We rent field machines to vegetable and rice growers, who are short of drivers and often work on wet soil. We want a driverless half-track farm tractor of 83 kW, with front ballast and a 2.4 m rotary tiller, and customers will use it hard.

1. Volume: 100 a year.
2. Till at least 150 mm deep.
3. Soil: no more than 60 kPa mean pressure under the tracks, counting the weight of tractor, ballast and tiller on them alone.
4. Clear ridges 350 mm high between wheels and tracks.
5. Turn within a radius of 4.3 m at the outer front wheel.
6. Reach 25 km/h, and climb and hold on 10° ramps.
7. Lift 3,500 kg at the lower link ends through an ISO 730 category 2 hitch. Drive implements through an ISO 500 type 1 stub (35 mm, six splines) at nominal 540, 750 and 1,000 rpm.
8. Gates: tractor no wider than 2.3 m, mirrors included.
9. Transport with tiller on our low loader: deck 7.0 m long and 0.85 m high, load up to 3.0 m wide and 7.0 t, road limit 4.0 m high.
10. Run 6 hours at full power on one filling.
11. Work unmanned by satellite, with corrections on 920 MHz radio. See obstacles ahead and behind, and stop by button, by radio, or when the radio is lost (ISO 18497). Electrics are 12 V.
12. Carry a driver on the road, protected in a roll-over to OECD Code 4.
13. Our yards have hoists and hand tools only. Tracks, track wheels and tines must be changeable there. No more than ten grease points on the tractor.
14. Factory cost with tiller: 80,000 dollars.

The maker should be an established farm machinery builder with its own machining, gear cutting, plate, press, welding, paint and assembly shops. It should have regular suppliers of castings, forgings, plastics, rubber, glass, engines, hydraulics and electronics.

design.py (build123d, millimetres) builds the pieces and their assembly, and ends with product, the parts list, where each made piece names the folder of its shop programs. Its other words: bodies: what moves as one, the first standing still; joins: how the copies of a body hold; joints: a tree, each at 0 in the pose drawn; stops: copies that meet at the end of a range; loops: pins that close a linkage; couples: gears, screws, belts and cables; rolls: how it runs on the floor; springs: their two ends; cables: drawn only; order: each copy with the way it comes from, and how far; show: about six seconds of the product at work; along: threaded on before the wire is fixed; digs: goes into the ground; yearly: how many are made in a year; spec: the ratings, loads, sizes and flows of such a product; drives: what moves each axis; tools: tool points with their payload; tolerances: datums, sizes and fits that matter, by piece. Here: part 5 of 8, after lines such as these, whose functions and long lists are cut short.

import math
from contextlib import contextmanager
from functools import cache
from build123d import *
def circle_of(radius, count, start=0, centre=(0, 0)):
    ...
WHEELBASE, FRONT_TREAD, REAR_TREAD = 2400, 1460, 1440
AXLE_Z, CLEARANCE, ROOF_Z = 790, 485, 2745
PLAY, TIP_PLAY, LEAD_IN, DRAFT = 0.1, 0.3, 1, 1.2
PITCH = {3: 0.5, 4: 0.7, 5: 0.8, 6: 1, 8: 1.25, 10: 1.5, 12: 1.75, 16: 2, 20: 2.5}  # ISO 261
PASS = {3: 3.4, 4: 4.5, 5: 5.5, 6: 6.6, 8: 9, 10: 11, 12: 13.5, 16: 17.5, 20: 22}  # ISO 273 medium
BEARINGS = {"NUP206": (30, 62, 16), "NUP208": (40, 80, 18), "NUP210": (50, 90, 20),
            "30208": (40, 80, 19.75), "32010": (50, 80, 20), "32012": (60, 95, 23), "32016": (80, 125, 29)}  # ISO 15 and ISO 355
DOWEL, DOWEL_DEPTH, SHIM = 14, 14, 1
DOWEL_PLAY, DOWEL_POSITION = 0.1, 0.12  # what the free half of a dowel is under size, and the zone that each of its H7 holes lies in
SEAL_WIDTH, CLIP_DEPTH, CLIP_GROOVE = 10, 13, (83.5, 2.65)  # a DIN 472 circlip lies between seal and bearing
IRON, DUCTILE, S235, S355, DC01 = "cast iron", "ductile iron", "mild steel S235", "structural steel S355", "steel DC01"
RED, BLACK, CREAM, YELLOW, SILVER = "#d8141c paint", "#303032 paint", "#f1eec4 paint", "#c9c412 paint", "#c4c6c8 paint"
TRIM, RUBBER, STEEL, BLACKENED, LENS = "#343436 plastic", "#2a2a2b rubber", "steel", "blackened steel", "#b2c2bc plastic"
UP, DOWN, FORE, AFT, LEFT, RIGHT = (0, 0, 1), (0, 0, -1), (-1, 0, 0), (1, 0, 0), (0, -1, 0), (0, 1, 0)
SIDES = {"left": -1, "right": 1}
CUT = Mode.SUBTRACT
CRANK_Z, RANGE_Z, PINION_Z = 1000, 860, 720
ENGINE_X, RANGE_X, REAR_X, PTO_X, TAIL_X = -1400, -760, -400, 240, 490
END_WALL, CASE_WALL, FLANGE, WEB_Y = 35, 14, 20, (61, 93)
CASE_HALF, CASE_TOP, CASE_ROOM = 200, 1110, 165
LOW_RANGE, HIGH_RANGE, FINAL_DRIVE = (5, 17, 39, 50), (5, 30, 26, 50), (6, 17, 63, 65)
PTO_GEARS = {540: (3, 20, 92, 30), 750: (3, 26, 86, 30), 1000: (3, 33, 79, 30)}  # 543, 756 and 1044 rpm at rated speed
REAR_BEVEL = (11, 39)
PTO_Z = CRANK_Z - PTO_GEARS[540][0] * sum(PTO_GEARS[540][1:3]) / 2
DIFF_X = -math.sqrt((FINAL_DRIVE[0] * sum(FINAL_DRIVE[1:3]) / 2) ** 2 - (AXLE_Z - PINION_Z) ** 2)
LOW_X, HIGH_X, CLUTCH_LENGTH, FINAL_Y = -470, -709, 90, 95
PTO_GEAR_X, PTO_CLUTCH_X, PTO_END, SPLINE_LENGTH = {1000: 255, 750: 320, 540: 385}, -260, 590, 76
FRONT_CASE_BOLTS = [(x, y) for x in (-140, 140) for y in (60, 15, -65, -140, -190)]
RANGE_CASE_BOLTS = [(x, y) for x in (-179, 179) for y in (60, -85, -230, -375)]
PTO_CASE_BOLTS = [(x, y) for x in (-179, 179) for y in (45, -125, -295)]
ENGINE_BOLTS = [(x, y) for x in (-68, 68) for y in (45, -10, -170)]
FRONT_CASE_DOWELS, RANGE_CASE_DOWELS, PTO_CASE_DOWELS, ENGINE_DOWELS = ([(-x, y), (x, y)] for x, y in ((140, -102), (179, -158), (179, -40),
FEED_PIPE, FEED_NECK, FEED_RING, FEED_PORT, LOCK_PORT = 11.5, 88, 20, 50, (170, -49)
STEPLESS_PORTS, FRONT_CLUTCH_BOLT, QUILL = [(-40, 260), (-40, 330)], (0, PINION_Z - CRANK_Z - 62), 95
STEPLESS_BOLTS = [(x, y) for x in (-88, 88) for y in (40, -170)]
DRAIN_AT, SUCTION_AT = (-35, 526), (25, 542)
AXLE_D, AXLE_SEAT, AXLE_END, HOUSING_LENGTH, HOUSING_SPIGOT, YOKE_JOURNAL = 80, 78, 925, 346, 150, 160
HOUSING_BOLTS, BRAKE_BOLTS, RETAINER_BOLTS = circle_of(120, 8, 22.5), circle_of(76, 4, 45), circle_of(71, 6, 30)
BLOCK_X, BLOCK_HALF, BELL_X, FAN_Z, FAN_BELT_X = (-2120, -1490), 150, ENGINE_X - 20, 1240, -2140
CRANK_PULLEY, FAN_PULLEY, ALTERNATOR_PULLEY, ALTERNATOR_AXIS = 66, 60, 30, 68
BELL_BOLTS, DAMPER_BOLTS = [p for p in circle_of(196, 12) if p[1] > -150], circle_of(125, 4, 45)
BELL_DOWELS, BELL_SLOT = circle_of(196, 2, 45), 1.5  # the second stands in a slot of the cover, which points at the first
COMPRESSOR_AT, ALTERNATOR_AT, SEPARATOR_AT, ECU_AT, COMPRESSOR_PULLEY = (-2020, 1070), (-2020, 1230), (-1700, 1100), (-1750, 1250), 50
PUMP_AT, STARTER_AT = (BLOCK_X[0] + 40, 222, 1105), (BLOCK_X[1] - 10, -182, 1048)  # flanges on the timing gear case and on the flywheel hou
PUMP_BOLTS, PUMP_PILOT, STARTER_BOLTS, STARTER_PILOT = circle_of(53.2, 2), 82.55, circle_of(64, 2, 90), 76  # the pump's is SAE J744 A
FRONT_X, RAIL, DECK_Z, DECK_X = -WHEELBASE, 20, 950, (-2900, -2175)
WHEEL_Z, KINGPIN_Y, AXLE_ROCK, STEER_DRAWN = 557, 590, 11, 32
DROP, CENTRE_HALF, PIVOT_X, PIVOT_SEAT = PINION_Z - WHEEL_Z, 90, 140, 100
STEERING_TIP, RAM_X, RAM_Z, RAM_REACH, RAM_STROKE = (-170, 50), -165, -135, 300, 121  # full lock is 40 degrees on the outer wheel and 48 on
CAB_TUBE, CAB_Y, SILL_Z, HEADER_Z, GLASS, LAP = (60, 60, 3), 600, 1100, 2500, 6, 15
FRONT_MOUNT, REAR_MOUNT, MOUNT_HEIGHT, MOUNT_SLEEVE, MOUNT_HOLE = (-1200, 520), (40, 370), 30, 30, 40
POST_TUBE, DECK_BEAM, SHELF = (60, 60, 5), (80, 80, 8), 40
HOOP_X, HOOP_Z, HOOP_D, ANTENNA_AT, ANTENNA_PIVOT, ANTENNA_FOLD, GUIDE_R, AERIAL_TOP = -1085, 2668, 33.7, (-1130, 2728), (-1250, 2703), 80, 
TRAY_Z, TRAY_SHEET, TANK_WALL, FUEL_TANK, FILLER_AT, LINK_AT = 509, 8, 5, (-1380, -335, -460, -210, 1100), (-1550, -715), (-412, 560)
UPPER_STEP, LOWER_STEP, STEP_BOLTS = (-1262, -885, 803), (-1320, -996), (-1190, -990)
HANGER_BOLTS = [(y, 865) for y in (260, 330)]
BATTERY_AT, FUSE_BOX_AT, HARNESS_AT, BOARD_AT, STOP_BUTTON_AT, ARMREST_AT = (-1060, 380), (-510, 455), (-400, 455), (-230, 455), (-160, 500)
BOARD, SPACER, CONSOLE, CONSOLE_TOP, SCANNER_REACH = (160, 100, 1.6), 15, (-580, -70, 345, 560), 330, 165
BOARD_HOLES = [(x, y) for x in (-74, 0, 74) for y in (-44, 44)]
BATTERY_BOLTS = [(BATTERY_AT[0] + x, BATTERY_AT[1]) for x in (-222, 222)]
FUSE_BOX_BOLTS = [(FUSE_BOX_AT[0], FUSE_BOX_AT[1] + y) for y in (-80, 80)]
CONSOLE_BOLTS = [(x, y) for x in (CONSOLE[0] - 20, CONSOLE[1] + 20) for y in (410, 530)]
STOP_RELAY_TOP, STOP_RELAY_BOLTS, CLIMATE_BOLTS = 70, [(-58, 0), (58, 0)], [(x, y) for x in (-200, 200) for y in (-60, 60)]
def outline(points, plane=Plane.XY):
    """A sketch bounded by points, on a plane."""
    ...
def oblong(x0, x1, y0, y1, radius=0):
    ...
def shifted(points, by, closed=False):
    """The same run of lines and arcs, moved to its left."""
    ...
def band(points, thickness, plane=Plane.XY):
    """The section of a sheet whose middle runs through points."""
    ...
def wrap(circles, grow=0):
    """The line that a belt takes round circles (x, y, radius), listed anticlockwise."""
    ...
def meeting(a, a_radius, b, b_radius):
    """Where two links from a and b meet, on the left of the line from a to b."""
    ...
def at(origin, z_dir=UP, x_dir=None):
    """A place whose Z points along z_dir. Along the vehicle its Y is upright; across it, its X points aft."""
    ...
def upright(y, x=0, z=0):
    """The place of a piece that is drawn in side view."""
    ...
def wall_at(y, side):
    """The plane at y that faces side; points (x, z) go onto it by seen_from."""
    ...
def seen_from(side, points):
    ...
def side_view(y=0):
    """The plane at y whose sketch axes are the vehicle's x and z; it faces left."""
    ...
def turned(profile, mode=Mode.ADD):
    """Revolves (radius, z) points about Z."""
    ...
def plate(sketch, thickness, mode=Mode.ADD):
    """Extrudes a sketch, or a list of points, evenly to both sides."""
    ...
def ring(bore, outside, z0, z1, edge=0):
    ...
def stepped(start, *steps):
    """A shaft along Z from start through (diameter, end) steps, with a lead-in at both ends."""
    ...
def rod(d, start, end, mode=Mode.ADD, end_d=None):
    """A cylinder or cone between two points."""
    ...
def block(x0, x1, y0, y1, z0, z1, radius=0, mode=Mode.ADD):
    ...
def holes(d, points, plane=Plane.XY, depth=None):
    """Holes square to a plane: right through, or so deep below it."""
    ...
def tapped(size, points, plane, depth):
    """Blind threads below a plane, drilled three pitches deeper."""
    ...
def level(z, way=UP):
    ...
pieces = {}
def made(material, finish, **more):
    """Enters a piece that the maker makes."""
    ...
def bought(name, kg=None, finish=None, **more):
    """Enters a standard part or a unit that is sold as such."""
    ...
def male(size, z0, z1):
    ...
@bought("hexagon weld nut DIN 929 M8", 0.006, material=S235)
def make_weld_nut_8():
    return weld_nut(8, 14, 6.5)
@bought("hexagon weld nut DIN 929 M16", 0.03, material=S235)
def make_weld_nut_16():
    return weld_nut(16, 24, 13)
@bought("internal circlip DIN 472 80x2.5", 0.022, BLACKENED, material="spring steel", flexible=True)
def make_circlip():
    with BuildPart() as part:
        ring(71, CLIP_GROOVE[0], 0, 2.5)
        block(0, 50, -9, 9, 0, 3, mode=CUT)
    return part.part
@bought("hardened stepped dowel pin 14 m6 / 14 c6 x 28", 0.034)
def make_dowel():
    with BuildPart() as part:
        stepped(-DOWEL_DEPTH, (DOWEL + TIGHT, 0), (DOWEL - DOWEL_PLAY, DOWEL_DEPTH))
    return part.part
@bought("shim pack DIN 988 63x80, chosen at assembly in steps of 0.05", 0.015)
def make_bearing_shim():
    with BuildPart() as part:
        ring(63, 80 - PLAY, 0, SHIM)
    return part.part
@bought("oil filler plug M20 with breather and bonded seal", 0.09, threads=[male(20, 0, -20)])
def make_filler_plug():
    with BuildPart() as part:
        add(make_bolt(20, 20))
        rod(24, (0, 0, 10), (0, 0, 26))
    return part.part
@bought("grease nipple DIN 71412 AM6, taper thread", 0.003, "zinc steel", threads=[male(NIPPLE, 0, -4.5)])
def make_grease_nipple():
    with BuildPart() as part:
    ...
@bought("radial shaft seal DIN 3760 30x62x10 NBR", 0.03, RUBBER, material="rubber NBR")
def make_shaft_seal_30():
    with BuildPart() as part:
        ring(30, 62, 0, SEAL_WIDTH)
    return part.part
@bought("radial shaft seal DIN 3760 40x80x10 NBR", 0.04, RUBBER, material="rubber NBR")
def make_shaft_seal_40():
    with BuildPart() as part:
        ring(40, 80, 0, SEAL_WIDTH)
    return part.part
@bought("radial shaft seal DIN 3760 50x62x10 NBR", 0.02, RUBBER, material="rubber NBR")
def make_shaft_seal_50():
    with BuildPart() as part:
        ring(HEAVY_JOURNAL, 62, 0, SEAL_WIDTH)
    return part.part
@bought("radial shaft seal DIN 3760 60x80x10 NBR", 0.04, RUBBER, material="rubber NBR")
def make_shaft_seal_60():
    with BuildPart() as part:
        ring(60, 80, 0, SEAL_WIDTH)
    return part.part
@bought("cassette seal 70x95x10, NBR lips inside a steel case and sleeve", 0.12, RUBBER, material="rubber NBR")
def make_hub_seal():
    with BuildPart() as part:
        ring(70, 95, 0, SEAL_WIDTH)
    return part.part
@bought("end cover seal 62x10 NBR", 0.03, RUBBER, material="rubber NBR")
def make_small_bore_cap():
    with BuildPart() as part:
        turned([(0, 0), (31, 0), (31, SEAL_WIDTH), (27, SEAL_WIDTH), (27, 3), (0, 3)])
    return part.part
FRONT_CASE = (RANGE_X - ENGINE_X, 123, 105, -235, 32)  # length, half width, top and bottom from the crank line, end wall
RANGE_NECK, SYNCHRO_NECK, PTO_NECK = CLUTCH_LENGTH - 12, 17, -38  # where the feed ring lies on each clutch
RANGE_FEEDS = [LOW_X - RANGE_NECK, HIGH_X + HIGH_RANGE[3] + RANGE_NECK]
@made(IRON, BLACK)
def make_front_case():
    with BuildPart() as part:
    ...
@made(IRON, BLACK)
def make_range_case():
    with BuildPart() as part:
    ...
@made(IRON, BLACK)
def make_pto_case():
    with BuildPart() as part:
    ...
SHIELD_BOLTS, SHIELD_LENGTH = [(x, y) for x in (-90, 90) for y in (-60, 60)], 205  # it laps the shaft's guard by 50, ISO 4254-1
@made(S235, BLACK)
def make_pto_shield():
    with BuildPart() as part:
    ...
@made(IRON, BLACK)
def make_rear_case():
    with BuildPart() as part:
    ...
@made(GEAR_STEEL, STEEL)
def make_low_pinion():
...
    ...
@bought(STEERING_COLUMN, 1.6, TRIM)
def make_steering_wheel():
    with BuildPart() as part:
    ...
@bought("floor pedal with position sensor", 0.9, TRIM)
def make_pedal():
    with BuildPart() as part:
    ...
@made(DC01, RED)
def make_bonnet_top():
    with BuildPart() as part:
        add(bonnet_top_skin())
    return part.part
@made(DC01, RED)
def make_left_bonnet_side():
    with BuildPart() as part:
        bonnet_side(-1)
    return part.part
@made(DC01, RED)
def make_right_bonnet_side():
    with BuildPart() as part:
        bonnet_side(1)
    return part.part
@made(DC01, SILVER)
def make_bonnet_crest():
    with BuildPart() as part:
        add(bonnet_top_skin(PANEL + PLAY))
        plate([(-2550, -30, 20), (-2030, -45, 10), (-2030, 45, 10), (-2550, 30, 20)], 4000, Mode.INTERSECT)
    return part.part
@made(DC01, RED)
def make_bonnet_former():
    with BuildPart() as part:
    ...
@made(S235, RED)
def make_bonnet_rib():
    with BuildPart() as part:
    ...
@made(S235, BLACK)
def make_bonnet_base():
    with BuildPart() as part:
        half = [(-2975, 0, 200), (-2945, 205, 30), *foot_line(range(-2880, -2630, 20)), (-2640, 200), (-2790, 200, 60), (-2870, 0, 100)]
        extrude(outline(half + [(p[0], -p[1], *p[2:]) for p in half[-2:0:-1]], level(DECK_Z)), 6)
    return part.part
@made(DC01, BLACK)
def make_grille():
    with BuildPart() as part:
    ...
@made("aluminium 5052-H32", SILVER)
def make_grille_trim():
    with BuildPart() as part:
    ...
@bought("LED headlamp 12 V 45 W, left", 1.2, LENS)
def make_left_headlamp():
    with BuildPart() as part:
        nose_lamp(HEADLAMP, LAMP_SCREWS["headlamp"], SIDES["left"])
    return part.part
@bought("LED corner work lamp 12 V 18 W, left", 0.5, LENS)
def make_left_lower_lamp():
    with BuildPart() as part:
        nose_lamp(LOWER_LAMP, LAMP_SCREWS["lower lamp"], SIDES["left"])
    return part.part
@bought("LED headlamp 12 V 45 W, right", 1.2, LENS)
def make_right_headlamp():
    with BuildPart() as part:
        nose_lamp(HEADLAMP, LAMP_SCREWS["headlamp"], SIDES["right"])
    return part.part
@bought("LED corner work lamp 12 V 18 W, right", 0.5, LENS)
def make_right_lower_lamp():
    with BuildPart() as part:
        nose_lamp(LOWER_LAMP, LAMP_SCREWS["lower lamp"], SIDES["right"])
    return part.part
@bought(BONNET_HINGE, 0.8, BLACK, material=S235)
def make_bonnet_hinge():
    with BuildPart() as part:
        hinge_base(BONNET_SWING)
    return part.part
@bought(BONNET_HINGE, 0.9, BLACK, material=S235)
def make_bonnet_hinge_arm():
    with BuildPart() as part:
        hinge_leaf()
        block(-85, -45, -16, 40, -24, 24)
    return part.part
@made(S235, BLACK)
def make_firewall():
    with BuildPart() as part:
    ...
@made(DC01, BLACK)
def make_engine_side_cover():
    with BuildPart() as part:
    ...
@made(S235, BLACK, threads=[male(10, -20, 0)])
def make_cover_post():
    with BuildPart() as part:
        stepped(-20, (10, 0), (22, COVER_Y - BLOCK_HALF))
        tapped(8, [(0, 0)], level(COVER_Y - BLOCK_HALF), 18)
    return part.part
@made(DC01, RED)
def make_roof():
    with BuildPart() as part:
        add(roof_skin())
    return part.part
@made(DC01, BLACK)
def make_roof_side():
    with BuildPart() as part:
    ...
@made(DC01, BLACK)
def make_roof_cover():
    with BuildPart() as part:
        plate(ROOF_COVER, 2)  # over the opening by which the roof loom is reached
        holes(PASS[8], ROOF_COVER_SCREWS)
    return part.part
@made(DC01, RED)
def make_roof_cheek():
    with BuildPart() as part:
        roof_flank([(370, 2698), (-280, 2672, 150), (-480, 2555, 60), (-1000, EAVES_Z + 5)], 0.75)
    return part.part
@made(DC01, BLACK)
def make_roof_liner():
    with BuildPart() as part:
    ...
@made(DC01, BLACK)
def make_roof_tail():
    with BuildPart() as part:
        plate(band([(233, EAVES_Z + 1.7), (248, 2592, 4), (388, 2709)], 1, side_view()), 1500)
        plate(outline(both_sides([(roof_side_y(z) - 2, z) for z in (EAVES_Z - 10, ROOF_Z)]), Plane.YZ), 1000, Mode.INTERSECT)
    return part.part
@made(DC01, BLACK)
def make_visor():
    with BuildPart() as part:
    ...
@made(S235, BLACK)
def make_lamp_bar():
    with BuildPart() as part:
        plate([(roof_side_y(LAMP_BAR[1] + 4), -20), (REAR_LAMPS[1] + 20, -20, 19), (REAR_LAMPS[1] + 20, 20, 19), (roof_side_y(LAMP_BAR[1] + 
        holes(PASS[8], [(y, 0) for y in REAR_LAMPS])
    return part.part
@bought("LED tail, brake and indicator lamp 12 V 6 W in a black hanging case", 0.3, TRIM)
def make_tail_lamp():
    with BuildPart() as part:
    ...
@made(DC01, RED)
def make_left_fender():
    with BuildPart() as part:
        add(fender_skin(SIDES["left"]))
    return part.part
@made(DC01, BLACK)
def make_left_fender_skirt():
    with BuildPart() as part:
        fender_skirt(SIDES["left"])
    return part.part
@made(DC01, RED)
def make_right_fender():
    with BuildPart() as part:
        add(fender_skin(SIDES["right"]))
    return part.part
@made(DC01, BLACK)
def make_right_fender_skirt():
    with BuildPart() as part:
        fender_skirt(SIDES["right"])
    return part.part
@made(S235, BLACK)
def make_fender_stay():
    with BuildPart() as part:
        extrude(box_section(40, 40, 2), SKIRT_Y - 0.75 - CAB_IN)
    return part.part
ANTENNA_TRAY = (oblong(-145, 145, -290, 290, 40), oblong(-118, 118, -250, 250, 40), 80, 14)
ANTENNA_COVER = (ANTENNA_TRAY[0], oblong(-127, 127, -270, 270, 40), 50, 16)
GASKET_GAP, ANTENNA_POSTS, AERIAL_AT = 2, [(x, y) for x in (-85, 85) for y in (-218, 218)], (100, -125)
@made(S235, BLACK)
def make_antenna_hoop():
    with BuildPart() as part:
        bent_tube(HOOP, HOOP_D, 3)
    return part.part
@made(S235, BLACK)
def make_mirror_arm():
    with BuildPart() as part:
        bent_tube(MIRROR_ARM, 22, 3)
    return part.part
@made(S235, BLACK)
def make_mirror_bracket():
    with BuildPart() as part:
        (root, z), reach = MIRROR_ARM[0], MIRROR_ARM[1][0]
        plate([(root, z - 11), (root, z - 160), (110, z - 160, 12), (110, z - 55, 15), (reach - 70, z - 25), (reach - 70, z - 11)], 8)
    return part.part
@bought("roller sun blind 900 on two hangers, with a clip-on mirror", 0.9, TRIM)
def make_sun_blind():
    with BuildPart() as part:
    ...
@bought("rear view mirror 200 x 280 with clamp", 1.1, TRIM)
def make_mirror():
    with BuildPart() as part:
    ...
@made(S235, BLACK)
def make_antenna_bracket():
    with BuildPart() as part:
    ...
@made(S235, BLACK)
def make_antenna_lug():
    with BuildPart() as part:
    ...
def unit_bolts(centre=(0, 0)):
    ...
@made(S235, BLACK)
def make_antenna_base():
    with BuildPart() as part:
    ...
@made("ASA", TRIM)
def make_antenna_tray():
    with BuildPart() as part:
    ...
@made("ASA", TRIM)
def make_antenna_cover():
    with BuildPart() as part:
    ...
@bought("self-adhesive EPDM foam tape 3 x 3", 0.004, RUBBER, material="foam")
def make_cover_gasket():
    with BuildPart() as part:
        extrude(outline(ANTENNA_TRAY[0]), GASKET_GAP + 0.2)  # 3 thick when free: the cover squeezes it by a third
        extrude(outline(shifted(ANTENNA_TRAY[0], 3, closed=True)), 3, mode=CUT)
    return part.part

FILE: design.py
@made("aluminium 6061-T6", "aluminium", threads=[male(6, -10, 0)])
def make_antenna_post():
    with BuildPart() as part:
        height = ANTENNA_TRAY[2] + GASKET_GAP + ANTENNA_COVER[2] - 6
        stepped(-10, (6, 0), (15, height))
        tapped(6, [(0, 0)], level(height), 14)
    return part.part


# ---------------------------------------------------------------- tanks and steps

INSERTS = {"Fuel tank": [(x, -350) for x in (-1300, -480)], "Filler tank": [(-1530, y) for y in (-450, -700)], "Urea tank": [(x, -850) for x in (-1580, -1450)]}
FILLER_SECTION = [(-330, TRAY_Z), (-560, 930), (-560, 1057), (-772, 1057), (-772, TRAY_Z)]
UREA_SECTION = [(-775, TRAY_Z), (-775, 1055), (-875, 1055), (-930, 830), (-930, TRAY_Z)]
HEAD_SECTION = [(-625, 1057), (-615, 1170), (-750, 1200), (-885, 1170), (-875, 1057)]
UREA_DISH = 14
UREA_NECK = at((-1515, -902.5, 942.5), (0, -225, 55)) * Pos(0, 0, -UREA_DISH)


def tank_form(section, x0, x1, wall=0, edge=28):
    """A tank with this (y, z) section and all edges rounded, or with wall the room in it."""
    solid = Solid.extrude(outline(shifted(section, wall, closed=True), Plane.YZ.offset(x0 + wall)), (x1 - x0 - 2 * wall, 0, 0))
    return solid.fillet(edge - wall, solid.edges())


TANKS = {"Fuel tank": (oblong(*FUEL_TANK[2:4], TRAY_Z, FUEL_TANK[4]), *FUEL_TANK[:2]), "Filler tank": (FILLER_SECTION, -1632, -1430),
         "Urea tank": (UREA_SECTION, -1645, -1385), "Filler head": (HEAD_SECTION, -1660, -1395)}


def tank(name):
    add(tank_form(*TANKS[name]))
    add(tank_form(*TANKS[name], TANK_WALL), mode=CUT)
    if name in INSERTS:
        holes(14, INSERTS[name], level(TRAY_Z + 10), 10)


@made("HDPE", TRIM)
def make_fuel_tank():
    with BuildPart() as part:
        tank("Fuel tank")
        holes(40, [LINK_AT], Plane.YZ.offset(FUEL_TANK[0] + 10), 12)
        holes(14, [(0, 0)], Plane(TANK_VENT).offset(2), 12)
    return part.part


@made("HDPE", TRIM)
def make_filler_tank():
    with BuildPart() as part:
        tank("Filler tank")
        holes(40, [LINK_AT], Plane.YZ.offset(-1428), 12)
        holes(50, [FILLER_AT], level(1060), 12)
    return part.part


@made("HDPE", TRIM)
def make_filler_head():
    with BuildPart() as part:
        tank("Filler head")
        holes(50, [FILLER_AT], level(1066), 12)
        holes(50, [(0, 0)], Plane(FUEL_NECK).offset(2), 12)
        holes(14, [(0, 0)], Plane(HEAD_VENT).offset(2), 12)
    return part.part


FUEL_NECK = at((-1560, -795, 1190), (0, -30, 135))
TANK_VENT, HEAD_VENT = Pos(-1343, -410, FUEL_TANK[4]), at((-1450, -618.5, 1130.45), (0, 113, -10), AFT)  # a hose joins the tops of both tanks


def urea_form(wall=0):
    """The urea tank with the oval dish round its neck, or with wall the room in it."""
    oval = lambda r, z: (Plane(UREA_NECK).offset(z) * wrap([(0, -24, r), (0, 24, r)]))
    dish = Solid.make_loft([oval(42 + 0.41 * wall, -wall), oval(43 + UREA_DISH + 1.41 * wall, UREA_DISH + 1)], ruled=True)
    plain = tank_form(*TANKS["Urea tank"], wall)
    dished = plain - dish
    return dished.fillet(12 - wall, new_edges(plain, dish, combined=dished))


@made("HDPE", TRIM)
def make_urea_tank():
    with BuildPart() as part:
        add(urea_form())
        add(urea_form(TANK_WALL), mode=CUT)
        holes(14, INSERTS["Urea tank"], level(TRAY_Z + 10), 10)
        holes(50, [(0, 0)], Plane(UREA_NECK).offset(2), 12)
    return part.part


@bought("vented fuel cap with neck", 0.25, TRIM)
def make_fuel_cap():
    with BuildPart() as part:
        stepped(-12, (50, 0), (92, 55), (104, 85))
    return part.part


@bought("urea cap with neck", 0.1, "#d8dadc plastic")
def make_urea_cap():
    with BuildPart() as part:
        stepped(-12, (50, 0), (70, 32))
        block(-8, 8, -32, 32, 28, 46, 3)
    return part.part


@bought("blind brass tank insert M8", 0.015, "brass")
def make_tank_insert():
    with BuildPart() as part:
        rod(14, (0, 0, 0), (0, 0, 22))
        holes(8, [(0, 0)], level(0, DOWN), 19)
    return part.part


@bought("fuel hose link 40, NBR, with sealing beads", 0.05, RUBBER, material="rubber NBR")
def make_tank_link():
    with BuildPart() as part:
        ring(30, 40, -8, 58)
    return part.part


LOWER_STEP_BOLTS = [(x, side * 650) for x in (LOWER_STEP[0] + 50, LOWER_STEP[1] - 50) for side in SIDES.values()]


@made(S355, BLACK)
def make_tank_tray():
    with BuildPart() as part:
        extrude(outline([(-1650, -935, 30), (-1375, -935, 30), (-1375, -700, 20), (-1000, -700, 20), (-1000, FUEL_TANK[2], 20), (-410, FUEL_TANK[2], 20), (-410, 220, 20), (-800, 220, 60),
                         (-800, 470, 20), (-1000, 470, 20), (-1000, 700, 20), (-1410, 700, 20), (-1410, -310, 40), (-1650, -310, 30)], level(TRAY_Z)), -TRAY_SHEET)
        plate(oblong(-1300, -560, -130, 130, 60), 2000, CUT)
        plate(oblong(-480, -380, DRAIN_AT[0] - 35, DRAIN_AT[0] + 35, 20), 2000, CUT)
        holes(PASS[8], sum(INSERTS.values(), []))
        holes(PASS[8], LOWER_STEP_BOLTS + BATTERY_BOLTS)
    return part.part


@made(S355, BLACK)
def make_front_hanger():
    with BuildPart() as part:
        plate([(170, TRAY_Z), (690, TRAY_Z), (690, TRAY_Z + 25, 10), (390, 680, 80), (360, 895, 15), (230, 895, 15)], 10)
        holes(56, [(-LINK_AT[0], LINK_AT[1])])
        holes(PASS[12], HANGER_BOLTS)
    return part.part


TRAY_BOLTS = RANGE_CASE_BOLTS[3::4]


@made(S355, BLACK)
def make_rear_hanger():
    with BuildPart() as part:
        y, z = TRAY_BOLTS[1][0], CRANK_Z + TRAY_BOLTS[1][1]
        plate([(y + 26, TRAY_Z), (y + 26, z + 25, 10), (y - 15, z + 25, 10), (y - 15, 575, 10), (y - 70, TRAY_Z)], 10)
        holes(PASS[12], [(y, z)])
    return part.part


def step(x0, x1, z, top, side_shape):
    """A tread with grip holes, folded up at both ends; Y points outward."""
    half = (x1 - x0) / 2 - 2
    plate(band([(-half, top), (-half, z - 2, 6), (half, z - 2, 6), (half, top)], 4, side_view(700)), 400)
    plate(outline(side_shape, Plane.YZ), 600, Mode.INTERSECT)
    holes(22, [(x, y) for x in range(-100, 101, 40) for y in (725, 765)])


@made(S235, SILVER)
def make_upper_step():
    with BuildPart() as part:
        z, top = UPPER_STEP[2], SILL_Z - 55
        step(*UPPER_STEP, top, [(590, z - 10), (800, z - 10), (800, z + 45), (660, top), (590, top)])
    return part.part


@made(S235, SILVER)
def make_step_bar():
    with BuildPart() as part:
        (x0, x1, _), top = UPPER_STEP, SILL_Z - 30
        plate([(x0 + 4, top - 105), (x1 - 4, top - 105), (x1 - 4, top - 30), (x1 - 70, top - 30), (x1 - 70, top), (x0 + 10, top), (x0 + 4, top - 25)], 20)
        tapped(10, [(x, 0) for x in STEP_BOLTS], wall_at(top, 1), 24)
    return part.part


@made(S235, BLACK)
def make_lower_step():
    with BuildPart() as part:
        z, top = TRAY_Z + 4, UPPER_STEP[2] - 22
        step(*LOWER_STEP, z, top, [(610, z - 10), (840, z - 10), (840, z + 40), (790, top), (680, top), (610, z + 40)])
        holes(PASS[8], [(x - sum(LOWER_STEP) / 2, y) for x, y in LOWER_STEP_BOLTS if y > 0])
    return part.part


# ---------------------------------------------------------------- electrics


@bought("lead-acid battery 130E41, 12 V, in its carrier", 30, "#202022 plastic")
def make_battery():
    with BuildPart() as part:
        block(-240, 240, -40, 40, 0, 6)
        block(-205, 205, -88, 88, 0, 213, 6)
        for y in (-50, 50):
            rod(18, (-165, y, 210), (-165, y, 234))
        holes(PASS[8], [(x - BATTERY_AT[0], 0) for x, _ in BATTERY_BOLTS])
    return part.part


@bought("battery terminal clamp with fuses of 100 A and 150 A", 0.08, "#d8141c plastic")
def make_battery_fuse():
    with BuildPart() as part:
        block(-16, 55, -16, 16, 0, 20)
        holes(18, [(0, 0)])
    return part.part


@bought("fuse and relay box 12 V 80 A, with main switch", 0.5, TRIM)
def make_fuse_box():
    with BuildPart() as part:
        block(-15, 15, -92, 92, 0, 4)
        block(-42, 42, -66, 66, 0, 60, 3)
        holes(PASS[8], [(0, y - FUSE_BOX_AT[1]) for _, y in FUSE_BOX_BOLTS])
    return part.part


@bought("two-channel safety relay 12 V, three force-guided contacts of 20 A, with a radio stop receiver that opens it when the signal is lost", 0.5, "#e0c020 plastic")
def make_stop_relay():
    with BuildPart() as part:
        block(-70, 70, -14, 14, 0, 4)
        block(-44, 44, -20, 20, 0, STOP_RELAY_TOP, 3)
        holes(PASS[8], STOP_RELAY_BOLTS)
    return part.part


@bought("cab climate unit: evaporator with valve and drier, heater core, filter and blower 12 V 180 W", 8, TRIM)
def make_climate_unit():
    with BuildPart() as part:
        block(-180, 180, -95, 95, 30, 250, 12)
        for end in (-1, 1):
            block(end * 140, end * 215, -75, 75, 0, 4)
            block(end * 140, end * 160, -75, 75, 0, 40)
        for x in range(-140, 140, 20):  # outlets toward the glass
            block(x, x + 12, -70, 70, 238, 250, mode=CUT)
        holes(PASS[8], CLIMATE_BOLTS)
    return part.part


@made("FR4", "green")
def make_controller_board():
    with BuildPart() as part:
        extrude(outline(oblong(-BOARD[0] / 2, BOARD[0] / 2, -BOARD[1] / 2, BOARD[1] / 2)), BOARD[2])
        holes(4.3, BOARD_HOLES)
    return part.part


@bought("brass spacer M4 x 15, male and female", 0.004, "brass", threads=[male(4, 0, -6)])
def make_board_spacer():
    with BuildPart() as part:
        extrude(outline(circle_of(4, 6)), SPACER)
        rod(4, (0, 0, 0), (0, 0, -6))
        holes(4, [(0, 0)], level(SPACER), 9)
    return part.part


@bought("harness grommet 70", 0.03, RUBBER, material="rubber EPDM")
def make_grommet():
    with BuildPart() as part:
        turned([(31, -8), (35, -8), (35, 0), (42, 0), (42, 4), (31, 4)])
    return part.part


@made(DC01, BLACK)
def make_console():
    with BuildPart() as part:
        (front, rear, inner, outer), top = CONSOLE, CONSOLE_TOP - 1
        extrude(band([(front - 35, 1), (front, 1, 3), (front + 40, top, 3), (rear - 40, top, 3), (rear, 1, 3), (rear + 35, 1)], 2, side_view(outer)), outer - inner)
        extrude(band([(inner, top), (inner - 8, top, 3), (inner - 8, 3)], 2, Plane.YZ.offset(front + 48)), rear - front - 96)
        holes(PASS[8], CONSOLE_BOLTS)
        holes(PASS[6], unit_bolts(ARMREST_AT))
        holes(22, [STOP_BUTTON_AT, (ARMREST_AT[0] + 80, ARMREST_AT[1])])
    return part.part


@bought("emergency stop button 22, two break contacts 10 A", 0.06, "#d8141c plastic")
def make_stop_button():
    with BuildPart() as part:
        stepped(-40, (22, 0), (30, 18), (42, 32))
    return part.part


@bought("control armrest with drive lever, hitch dial and colour monitor, 12 V, CAN", 4.5, TRIM)
def make_armrest():
    with BuildPart() as part:
        block(-230, 180, -75, 75, 0, 70, 14)
        block(-170, -110, -50, -10, 60, 170, 18)
        rod(45, (-40, 30, 65), (-40, 30, 92))
        rod(22, (-210, 40, 40), (-300, 40, 190))
        block(-322, -292, -120, 100, 170, 320, 8)
        holes(6, unit_bolts(), level(0, DOWN), 18)
    return part.part


def roof_module(length, height):
    block(-14, 14, -60, 60, 0, 4)
    block(-length / 2, length / 2, -38, 38, 0, height, 3)
    holes(PASS[6], unit_bolts())


@bought("inertial unit with the RTK satellite antenna and receiver on top, 12 V, CAN", 1, "white plastic")
def make_inertial_unit():
    with BuildPart() as part:
        roof_module(90, 68)
        turned([(0, 67), (30, 67), (38, 88), (38, 98), (25, 115), (0, 118)])
    return part.part


@bought("Wi-Fi unit and 920 MHz correction receiver, 12 V", 0.5, "cast aluminium")
def make_wifi_unit():
    with BuildPart() as part:
        roof_module(120, 35)
    return part.part


@bought("920 MHz whip aerial with grommet", 0.08, "#707274 plastic")
def make_aerial():
    with BuildPart() as part:
        top = AERIAL_TOP - ANTENNA_AT[1] - ANTENNA_TRAY[2] - ANTENNA_COVER[2]
        turned([(0, -12), (11, -12), (11, 0), (16, 0), (13, 12), (7, top), (0, top)])
    return part.part


@made(S235, BLACK)
def make_scanner_bracket():
    with BuildPart() as part:
        plate([(0, -60), (SCANNER_REACH + 35, -42, 12), (SCANNER_REACH + 35, 42, 12), (0, 60)], 5)
        holes(PASS[6], [(SCANNER_REACH, y) for y in (-25, 25)])
    return part.part


@bought("obstacle scanner 12 V: laser, ultrasonic rangefinder and camera", 0.6, TRIM)
def make_scanner():
    with BuildPart() as part:
        plate(outline([(-45, 0), (-45, -70, 8), (15, -78, 8), (50, -25, 8), (45, 0)], side_view()), 96)
        for y in (-26, 26):
            rod(30, (20, y, -43), (40, y, -56))
        holes(6, [(0, -25), (0, 25)], level(0), 14)
    return part.part


@bought("three-colour status lamp 12 V with buzzer", 0.4, "#e4e6e6 plastic")
def make_status_lamp():
    with BuildPart() as part:
        stepped(0, (50, 40), (46, 130), (43, 134), (46, 180), (43, 184), (46, 230), (43, 234), (46, 285))
        holes(10, [(0, 0)], level(0, DOWN), 20)
    return part.part


# ---------------------------------------------------------------- how the copies are placed, joined and put in

places, bodies, joins, order = {}, {"chassis": []}, [], []
joints, stops, loops, couples, cables, dowel_seats = [], [], [], [], [], []
frames, benches, hosts = [Location()], [order], ["chassis"]


def point(p):
    return list((frames[-1] * Pos(Vector(p))).position)


def heading(way):
    return [round(v, 9) for v in Vector(point(way)) - frames[-1].position]


@contextmanager
def on(body=None, frame=Location()):
    """What is fitted inside belongs to this body, and is placed in this frame."""
    hosts.append(body or hosts[-1])
    frames.append(frames[-1] * frame)
    yield
    hosts.pop()
    frames.pop()


@contextmanager
def aside(name, way, **how):
    """What is fitted inside is built on a bench, and then goes in as one."""
    benches.append([])
    yield
    steps = benches.pop()
    benches[-1] += [{"group": name, "steps": steps}, {"put": ["@" + name], **approach(way), **how}]


def approach(way):
    if isinstance(way, dict):
        return way
    return {"path": [heading(move) for move in way]} if isinstance(way, list) else {"from": heading(way), "travel": 1000}

def fit(piece, place=Location(), way=UP, body=None, **held):
    """Places a copy, which comes in from way (None: together with the copy before), and names what it is joined to."""
    places.setdefault(piece, []).append(frames[-1] * place)
    copy = f"{piece}-{len(places[piece])}"
    bodies.setdefault(body or hosts[-1], []).append(copy)
    joins.extend([copy, other, kind] for kind, others in held.items() for other in ([others] if isinstance(others, str) else others))
    if way is None:
        benches[-1][-1]["put"].append(copy)
    else:
        benches[-1].append({"put": [copy], **(approach(way) if benches[-1] else {})})
    return copy


def last(piece):
    return f"{piece}-{len(places[piece])}"

def fasteners(name, standard, points, place, way):
    pieces[name] = {"bought": standard, "finish": BLACKENED}
    with on(frame=place):
        return [fit(name, Pos(*p), None if k else way) for k, p in enumerate(points)]


def bolts(size, length, points, place=Location(), beside=(), spare=10):
    """Hexagon bolts of class 10.9, set in a compound that locks and seals them. Their heads bear on the XY plane of place;
    beside: the moves that bring their tips over their holes, with spare between."""
    return fasteners(f"Bolt M{size}x{length}", f"ISO4017 M{size}x{length}", points, place, [(0, 0, length + spare), *beside])


def nuts(size, points, place=Location()):
    return fasteners(f"Nut M{size}", f"ISO7040 M{size}", points, place, [(0, 0, 35)])


def drain_bolt(face):
    bolts(12, 20, [(0, 0)], face)


def side_bolts(size, length, points, y, side, beside=()):
    """Bolts across the vehicle at (x, z) points, with their heads toward side."""
    return bolts(size, length, seen_from(side, points), at((0, y, 0), (0, side, 0)), seen_from(side, beside))


def weld_nuts(points, place, sheet, size=8):
    with on(frame=place):
        for k, spot in enumerate(points):
            fit(f"Weld nut {size}", Pos(*spot), None if k else [(0, 0, 20)], weld=sheet)


def circlip(face, housing):
    """The circlip in a seat whose mouth is the XY plane of face."""
    with on(frame=face):
        fit("Circlip", Pos(0, 0, -CLIP_DEPTH), snap=housing)


def dowels(points, face, housing, mate=None):
    """Dowels that are pressed into a housing. Their thinner half stands out of the joint face, the XY plane of face, and the mate slides over it."""
    with on(frame=face):
        for k, spot in enumerate(points):
            fit("Dowel", Pos(*spot), None if k else [(0, 0, 30)], press=housing)
            dowel_seats.extend((copy, point((*spot, way * DOWEL_DEPTH / 2))) for copy, way in ((housing, -1), (mate, 1)) if copy)


def dowel_tolerances():
    """Size and position of the dowel holes in the made pieces, in each piece's coordinates."""
    spots = {}
    for copy, seat in dowel_seats:
        piece, _, number = copy.rpartition("-")
        own = (places[piece][int(number) - 1].inverse() * Pos(*seat)).position
        spots.setdefault(piece, set()).add(tuple(round(v, 2) for v in own))
    return {piece: {"features": [{"at": spot, "size": "H7", "position": DOWEL_POSITION} for spot in sorted(found)]} for piece, found in spots.items() if "folder" in pieces[piece]}


def nipple(place, radius, z):
    """A grease nipple in the +X wall of a bush's housing."""
    with on(frame=place * at((radius, 0, z), AFT)):
        fit("Grease nipple", way=[(0, 0, 20)])


def end_bolt(face):
    """A washer and a bolt in a shaft's end, which clamp all that sits on the shaft."""
    with on(frame=face):
        fit("End washer", way=[(0, 0, 60)])
        bolts(16, 30, [(0, 0)], Pos(0, 0, 6))


def bearing(code, place, way, shaft, housing):
    """Presses a bearing onto its shaft and into its housing; each ring goes with the body of what it sits on. A seat that names only a body is a push fit."""
    bore, outside, width = BEARINGS[code]
    name = {"N": "cylindrical roller", "3": "taper roller"}[code[0]] + f" bearing {code}, {bore}x{outside}x{width}"
    grams = (outside ** 2 - bore ** 2) * width * 0.0044
    for ring_name, share, seat, how in (("outer", 0.65, housing, way), ("inner", 0.35, shaft, None)):
        pieces[f"Bearing {code} {ring_name}"] = {"bought": name, "grams": round(grams * share), "finish": STEEL}
        fit(f"Bearing {code} {ring_name}", place, how, seat[0], press=seat[1:])


def joint(name, kind, parent, origin, axis, moves=None, **more):
    joints.append({"name": name, "type": kind, "on": parent, "moves": moves or name, "at": point(origin), "axis": heading(axis), **more})


def loop(first, second, origin, axis=None):
    loops.append({"between": [first, second], "at": point(origin), **({"axis": heading(axis)} if axis else {"type": "ball", "axis": list(RIGHT)})})


def couple(follower, driver, ratio, between, **more):
    couples.append({"follows": follower, "drive": driver, "ratio": ratio, "between": between, **more})


def threads_in(solid):
    """The tapped holes of a bought unit: its full bores of a thread's diameter."""
    found = []
    for face in solid.faces().filter_by(GeomType.CYLINDER):
        size = round(2 * (face.radius or 0), 3)
        if size in PITCH and face.is_circular_concave and any(edge.is_closed for edge in face.edges()):
            axis = face.axis_of_rotation
            along = [(Vector(v) - axis.position).dot(axis.direction) for v in face.vertices()]
            start, end = (list(axis.position + axis.direction * t) for t in (min(along), max(along)))
            found.append({"male": False, "d": size, "pitch": PITCH[size], "from": start, "to": end})
    return found


# ---------------------------------------------------------------- 1. transmission and rear axle; all joint faces get liquid gasket


def line(z, x=0, turn=0):
    """A place on a lengthwise shaft: Z points aft, and X up, or turned from there."""
    return at((x, 0, z), AFT, UP) * Rot(0, 0, turn)


def shaft(piece, way=UP):
    shafts.append(fit(piece, way=way))
    return shafts[-1]


def fed(x, case):
    """The feed ring of the clutch before, with its port to the right; the pipe follows when the case is on."""
    z = frames[-1].position.Z
    feeds.append((x, z, case, fit("Feed ring", frames[-1].inverse() * at((x, 0, z), AFT), None, "chassis")))


shafts, feeds = [], []
rear_case = ("chassis", fit("Rear case"))
range_case, pto_case = ("chassis", "Range case-1"), ("chassis", "Pto case-1")
MESH = math.degrees(math.atan2(AXLE_Z - PINION_Z, -DIFF_X))  # both final gears are clocked along their line of centres


def across(x, z, side, y=0):
    """A place on a cross shaft of the rear axle: Z points outward."""
    return at((x, side * y, z), (0, side, 0), (math.cos(math.radians(MESH)), 0, math.sin(math.radians(MESH))))


bearing("NUP208", line(RANGE_Z, REAR_X), FORE, ("range shaft", "Range shaft-1"), rear_case)
fit("Bearing shim", line(PINION_Z, REAR_X + 20), FORE)  # sets the bevel pinion's depth in its crown wheel
with on("pinion shaft", line(PINION_Z, turn=180)):
    joint("pinion shaft", "hinge", "chassis", (0, 0, REAR_X), UP)
    joint("high gear", "hinge", "chassis", (0, 0, HIGH_X), UP)
    with aside("pinion shaft", DOWN):
        shaft("Pinion shaft")
        fit("Thrust collar", Pos(0, 0, LOW_X + LOW_RANGE[3] + PLAY), DOWN, press=shafts[-1])
        fit("Low gear", Pos(0, 0, LOW_X), DOWN)
        fit("Range clutch", at((0, 0, LOW_X), DOWN), DOWN, press=shafts[-1])
        fit("Range clutch sleeve", Pos(0, 0, LOW_X), None)
        fed(RANGE_FEEDS[0], range_case)
        fit("Range clutch", Pos(0, 0, HIGH_X + HIGH_RANGE[3]), DOWN, press=shafts[-1])
        fed(RANGE_FEEDS[1], range_case)
        with on("high gear", Pos(0, 0, HIGH_X) * Rot(0, 0, 180 / HIGH_RANGE[2])):
            fit("Range clutch sleeve", way=None)
            fit("High gear", way=DOWN)
        fit("Thrust collar", Pos(0, 0, HIGH_X - 12 - PLAY), DOWN, press=shafts[-1])
        bearing("32010", Pos(0, 0, REAR_X), UP, ("pinion shaft", shafts[-1]), rear_case)
    fit("Rear bevel pinion", Pos(0, 0, REAR_X + 20), [(0, 0, 60), (-500, 0, 0)], press=shafts[-1])
with on("range shaft", line(RANGE_Z, turn=180)):
    joint("range shaft", "hinge", "chassis", (0, 0, REAR_X), UP)
    with aside("range shaft", DOWN):
        shaft("Range shaft")
        fit("Low pinion", Pos(0, 0, LOW_X), UP, press=shafts[-1])
        fit("Range spacer", Pos(0, 0, SPACERS["range"][1]))
        fit("High pinion", Pos(0, 0, HIGH_X), DOWN, press=shafts[-1])
        fit("Range spacer", Pos(0, 0, RANGE_SHOULDER), DOWN)
joint("rear differential", "hinge", "chassis", (DIFF_X, 0, PINION_Z), LEFT)
with aside("rear differential", [(40, 0, 0), (0, 0, 600)]):
    differential = ("rear differential", fit("Rear differential", across(DIFF_X, PINION_Z, 1), body="rear differential"))
    fit("Lock feed ring", upright(LOCK_PORT[1], DIFF_X, PINION_Z), None)
    for name, side in SIDES.items():
        fit("Rear side gear", across(DIFF_X, PINION_Z, side), None, f"{name} brake shaft")
    for side in SIDES.values():
        bearing("32012", across(DIFF_X, PINION_Z, side, DIFF_SEAT), (0, side, 0), ("chassis",), differential)  # the quill slides into the cone, and its shoulder preloads it
for name, side in SIDES.items():
    number = 1 + (side > 0)
    joint(f"{name} brake shaft", "hinge", "chassis", (DIFF_X, side * CASE_HALF, PINION_Z), LEFT)
    joint(f"{name} crawler drive", "hinge", "chassis", (0, side * REAR_TREAD / 2, AXLE_Z), LEFT)
    fit("Differential quill", across(DIFF_X, PINION_Z, side), (0, side, 0), press=rear_case[1])
    fit("Final gear", across(0, AXLE_Z, side, FINAL_Y), UP, f"{name} crawler drive")  # slides on, and the hub washer clamps it
    with on(f"{name} brake shaft", across(DIFF_X, PINION_Z, side)):
        with aside(f"{name} brake shaft", UP):  # pressed together on the bench, it goes in through the brake's bore
            shaft("Brake shaft")
            fit("Final pinion", Pos(0, 0, FINAL_Y), DOWN, press=shafts[-1])
            bearing("32010", Pos(0, 0, WEB_Y[1] - 20), DOWN, (hosts[-1], shafts[-1]), ("chassis", last("Differential quill")))
            bearing("32010", Pos(0, 0, CASE_HALF - 20), UP, (hosts[-1], shafts[-1]), ("chassis", f"Brake-{number}"))
        fit("Brake hub", Pos(0, 0, CASE_HALF))
    with on(frame=at((DIFF_X, side * CASE_HALF, PINION_Z), (0, side, 0))):
        fit("Brake", way=None)
        bolts(10, 30, BRAKE_BOLTS, Pos(0, 0, 15))
    with aside(f"{name} half axle", (0, side, 0)):
        housing = ("chassis", fit("Rear axle housing", at((0, side * CASE_HALF, AXLE_Z), (0, side, 0), UP)))
        with on(f"{name} crawler drive", across(0, AXLE_Z, side)):
            shaft("Rear axle shaft")
            bearing("32016", Pos(0, 0, CASE_HALF - 10), DOWN, (hosts[-1], shafts[-1]), housing)
            bearing("32016", Pos(0, 0, CASE_HALF + HOUSING_LENGTH - 41), UP, (hosts[-1], shafts[-1]), housing)
    with aside(f"{name} cab bracket", (0, side, 0)):
        bracket = fit("Rear cab bracket", upright(side * sum(BRACKET_Y) / 2))
        shelf = fit("Cab shelf", at((0, 0, SHELF_Z + SHELF / 2), (0, 0, side)), weld=bracket)
    side_bolts(16, 80, [(x, AXLE_Z + z) for x, z in HOUSING_BOLTS], side * BRACKET_Y[1], side)
    with on(f"{name} crawler drive", across(0, AXLE_Z, side, FINAL_Y) * at((0, 0, 0), DOWN)):
        fit("Hub washer", way=[(0, 0, 60)])
        bolts(20, 50, [(0, 0)], Pos(0, 0, 6))

# For tilling, the differential is locked and the front wheels are engaged.
couple("left brake shaft", "left crawler drive", -FINAL_DRIVE[2] / FINAL_DRIVE[1], ["Final pinion-1", "Final gear-1"])
couple("rear differential", "left brake shaft", 1, ["Rear differential-1", "Rear side gear-1"], unit=True)
couple("right brake shaft", "rear differential", 1, ["Rear side gear-2", "Rear differential-1"], unit=True)
couple("right crawler drive", "right brake shaft", -FINAL_DRIVE[1] / FINAL_DRIVE[2], ["Final gear-2", "Final pinion-2"])
couple("pinion shaft", "rear differential", REAR_BEVEL[1] / REAR_BEVEL[0], ["Rear bevel pinion-1", "Rear differential-1"], unit=True)
couple("range shaft", "pinion shaft", -LOW_RANGE[2] / LOW_RANGE[1], ["Low pinion-1", "Low gear-1"])  # the low range is engaged
couple("high gear", "range shaft", -HIGH_RANGE[1] / HIGH_RANGE[2], ["High gear-1", "High pinion-1"])

# The PTO clutch is engaged, so the whole top line turns with the crankshaft.
with on("crankshaft", line(CRANK_Z, turn=180)):
    joint("crankshaft", "hinge", "chassis", (0, 0, ENGINE_X), UP)
    with aside("PTO drive shaft", DOWN):
        shaft("Pto drive shaft")
        bearing("NUP208", Pos(0, 0, REAR_X), UP, ("crankshaft", shafts[-1]), rear_case)
        fit("Shaft coupling", Pos(0, 0, RANGE_X + 100), DOWN, press=shafts[-1])
    fit("Pto clutch", Pos(0, 0, PTO_CLUTCH_X), [(0, 0, 60), (-300, 0, 0)], press=shafts[-1])
    fit("Clutch hub", Pos(0, 0, PTO_CLUTCH_X), None, press="Pto pinion shaft-1")
    fed(PTO_CLUTCH_X + PTO_NECK, rear_case)
    with aside("PTO pinion shaft", UP):
        shaft("Pto pinion shaft")
        bearing("NUP208", Pos(0, 0, PTO_X - 18), DOWN, ("crankshaft", shafts[-1]), rear_case)
        for speed, x in PTO_GEAR_X.items():
            fit(f"Pto pinion {speed}", Pos(0, 0, x), press=shafts[-1])
            fit("Long pto spacer" if speed == 540 else "Short pto spacer", Pos(0, 0, x + PTO_GEARS[speed][3]))
with on("PTO", line(PTO_Z)):
    joint("PTO", "hinge", "chassis", (0, 0, TAIL_X), DOWN)  # clockwise from behind, ISO 500
    with aside("PTO shaft", UP):
        shaft("Pto shaft")
        for speed, x in reversed(PTO_GEAR_X.items()):
            _, driving, driven, width = PTO_GEARS[speed]
            body = "PTO" if speed == 540 else f"PTO gear {speed}"  # the slowest pair is engaged; the others idle
            fit("Synchroniser", Pos(0, 0, x + width), DOWN, press=shafts[-1])
            fed(x + width + SYNCHRO_NECK, pto_case)
            with on(body, Pos(0, 0, x) * Rot(0, 0, 180 / driven)):
                fit("Synchroniser sleeve", way=None)
                fit(f"Pto gear {speed}", way=DOWN)
            if body == "PTO":
                couple("crankshaft", "PTO", driven / driving, [f"Pto pinion {speed}-1", f"Pto gear {speed}-1"])
            else:
                joint(body, "hinge", "chassis", (0, 0, x), UP)
                couple(body, "crankshaft", -driving / driven, [f"Pto gear {speed}-1", f"Pto pinion {speed}-1"])
        fit("Thrust collar", Pos(0, 0, PTO_GEAR_X[1000] - 12 - PLAY), DOWN, press=shafts[-1])
        bearing("NUP208", Pos(0, 0, PTO_X - 18), DOWN, ("PTO", shafts[-1]), rear_case)
with on(frame=at((PTO_X, 0, CRANK_Z), AFT)):
    dowels(PTO_CASE_DOWELS, Location(), rear_case[1], pto_case[1])
    fit("Pto case")
    bolts(12, 40, PTO_CASE_BOLTS, Pos(0, 0, FLANGE))
with on(frame=at((REAR_X, 0, CRANK_Z), FORE)):
    dowels(RANGE_CASE_DOWELS, Location(), rear_case[1], range_case[1])
    fit("Range case")
    bolts(12, 40, [p for p in RANGE_CASE_BOLTS if p not in TRAY_BOLTS], Pos(0, 0, FLANGE))
bearing("NUP206", line(CRANK_Z, TAIL_X - 26), AFT, ("crankshaft", "Pto pinion shaft-1"), pto_case)
bearing("NUP208", line(PTO_Z, PTO_SHOULDER), AFT, ("PTO", "Pto shaft-1"), pto_case)
bearing("NUP208", line(RANGE_Z, RANGE_X + CLIP_DEPTH), FORE, ("range shaft", "Range shaft-1"), range_case)
bearing("30208", line(PINION_Z, RANGE_X + CLIP_DEPTH + SHIM), FORE, ("pinion shaft", "Pinion shaft-1"), range_case)
fit("Bearing shim", line(PINION_Z, RANGE_X + CLIP_DEPTH), FORE)  # sets the preload against the circlip
for x, z, (_, case), collar in feeds:
    fit("Feed pipe", at((x, 0, z), RIGHT), RIGHT, press=[case, collar])
for x, z, way, (_, case) in ((TAIL_X, PTO_Z, AFT, pto_case), (RANGE_X, RANGE_Z, FORE, range_case), (RANGE_X, PINION_Z, FORE, range_case)):
    circlip(at((x, 0, z), way), case)
fit("Small bore cap", at((TAIL_X, 0, CRANK_Z), FORE), AFT, press="Pto case-1")
fit("Shaft seal 40", line(PTO_Z, TAIL_X - SEAL_WIDTH), AFT, press="Pto case-1")
fit("Shaft seal 40", line(PINION_Z, RANGE_X), FORE, press="Range case-1")
drain_bolt(at((REAR_X, *DRAIN_AT), FORE))
fit("Strainer", at((REAR_X, *SUCTION_AT), FORE), FORE, press=rear_case[1])
with on(frame=at((TAIL_X, 0, PTO_Z), AFT)):
    fit("Pto shield")
    bolts(10, 20, SHIELD_BOLTS, Pos(0, 0, 3))
with aside("stepless unit", FORE):
    fit("Stepless unit", at((RANGE_X, 0, CRANK_Z), FORE))
    fit("Stepless output", line(RANGE_Z, RANGE_X - 60, 180), None, "range shaft", press="Range shaft-1")
    with on("crankshaft", line(CRANK_Z, turn=180)):
        fit("Stepless input", way=None, press=["Shaft coupling-1", "Damper-1"])
bolts(10, 30, STEPLESS_BOLTS, at((RANGE_X - 15, 0, CRANK_Z), FORE))
fit("Clutch hub", line(PINION_Z, RANGE_X - 97, 180), FORE, "pinion shaft", press="Pinion shaft-1")  # engaged, its two halves turn as one
fit("Front drive clutch", at((RANGE_X, 0, PINION_Z), FORE), None)
bolts(10, 20, [FRONT_CLUTCH_BOLT], at((RANGE_X - 8, 0, CRANK_Z), FORE))
dowels(FRONT_CASE_DOWELS, at((RANGE_X, 0, CRANK_Z), FORE), range_case[1], "Front case-1")


# ---------------------------------------------------------------- 2. engine, front frame and front axle

with aside("engine", FORE):
    fit("Engine")
    with on("crankshaft", line(CRANK_Z, turn=180)):
        fit("Crankshaft", way=None)
    fit("Fan pulley", line(FAN_Z), None, "fan")
    with on("crankshaft", line(CRANK_Z, ENGINE_X - 60, 180)):
        fit("Damper")
        bolts(10, 30, DAMPER_BOLTS, Pos(0, 0, 10))
    dowels(BELL_DOWELS, at((BELL_X, 0, CRANK_Z), AFT), "Engine-1")
    with aside("flywheel cover", AFT):
        cover = fit("Flywheel cover", at((BELL_X, 0, CRANK_Z), AFT))
        for side in SIDES.values():
            fit("Front cab bracket", upright(side * FRONT_MOUNT[1]), AFT, weld=cover)
    bolts(12, 40, BELL_BOLTS, at((ENGINE_X, 0, CRANK_Z), AFT))
    dowels(ENGINE_DOWELS, at((ENGINE_X, 0, CRANK_Z), AFT), cover, "Front case-1")
    with aside("front case", AFT):
        fit("Front case", at((RANGE_X, 0, CRANK_Z), FORE))
        fit("Shaft seal 40", line(CRANK_Z, ENGINE_X), FORE, press="Front case-1")
    bolts(20, 50, ENGINE_BOLTS, at((ENGINE_X + FRONT_CASE[-1], 0, CRANK_Z), AFT))
bolts(12, 40, FRONT_CASE_BOLTS, at((RANGE_X - FLANGE, 0, CRANK_Z), FORE))
joint("fan", "hinge", "chassis", (FAN_BELT_X, 0, FAN_Z), AFT)
with on("fan", at((FAN_BELT_X - 25, 0, FAN_Z), FORE, UP)):
    fit("Fan")
    bolts(8, 25, circle_of(35, 2), Pos(0, 0, 6))
for unit, place, screws in (("Starter", at(STARTER_AT, FORE), STARTER_BOLTS), ("Hydraulic pump", at(PUMP_AT, AFT), PUMP_BOLTS)):
    with on(frame=place):
        fit(unit, way=[(0, 0, 40), (300, 0, 0)])
        bolts(10, 30, screws, Pos(0, 0, 12))
for unit, (x, z), side in (("Compressor", COMPRESSOR_AT, -1), ("Alternator", ALTERNATOR_AT, -1), ("Water separator", SEPARATOR_AT, 1), ("Engine controller", ECU_AT, 1)):
    with on(frame=at((x, side * BLOCK_HALF, z), (0, side, 0))):
        fit(unit)
        if side < 0:
            fit(f"{unit} pulley", at((-x, 0, ALTERNATOR_AXIS), AFT), None, unit.lower())
            joint(unit.lower(), "hinge", "chassis", (-80, 0, ALTERNATOR_AXIS), AFT)
        bolts(10, 20, pad_bolts((0, 0)), Pos(0, 0, 10), [(0, -70, 0), (0, 0, 200)] * (side < 0))
fit("Fan belt", at((FAN_BELT_X, 0, CRANK_Z), AFT), {"in_place": "wound"})
for name in ("Fan", "Alternator", "Compressor"):
    couples.append({"follows": name.lower(), "drive": "crankshaft", "between": [f"{name} pulley-1", "Crankshaft-1"], "belt": "Fan belt-1"})
fit("Propeller shaft", line(PINION_Z, turn=180), FORE, "pinion shaft", press=["Clutch hub-2", "Front pinion-1"])
fit("Shaft guard", way=DOWN)
bolts(8, 25, GUARD_BOLTS, at((0, 0, 768), DOWN))

left_tip = Vector(0, -KINGPIN_Y) + Vector(STEERING_TIP[0], -STEERING_TIP[1]).rotate(Axis.Z, -STEER_DRAWN)
RAM_DRAWN = left_tip.Y + math.sqrt(TIE_LENGTH ** 2 - (left_tip.X - RAM_X) ** 2) + RAM_REACH
tips = {"left": left_tip, "right": meeting((RAM_X, RAM_DRAWN + RAM_REACH), TIE_LENGTH, (0, KINGPIN_Y), math.hypot(*STEERING_TIP))}
steered = {"left": -STEER_DRAWN, "right": -Vector(STEERING_TIP).get_angle(tips["right"] - Vector(0, KINGPIN_Y))}
FRONT_AXLE, OUTWARD = Pos(FRONT_X, 0, PINION_Z), at((0, 0, 0), RIGHT)
kingpins = {name: Pos(0, side * KINGPIN_Y, 0) * Rot(0, 0, 90 - 90 * side) for name, side in SIDES.items()}
knuckles = {name: kingpins[name] * Pos(0, 0, -DROP) * Rot(0, 0, steered[name]) for name in SIDES}
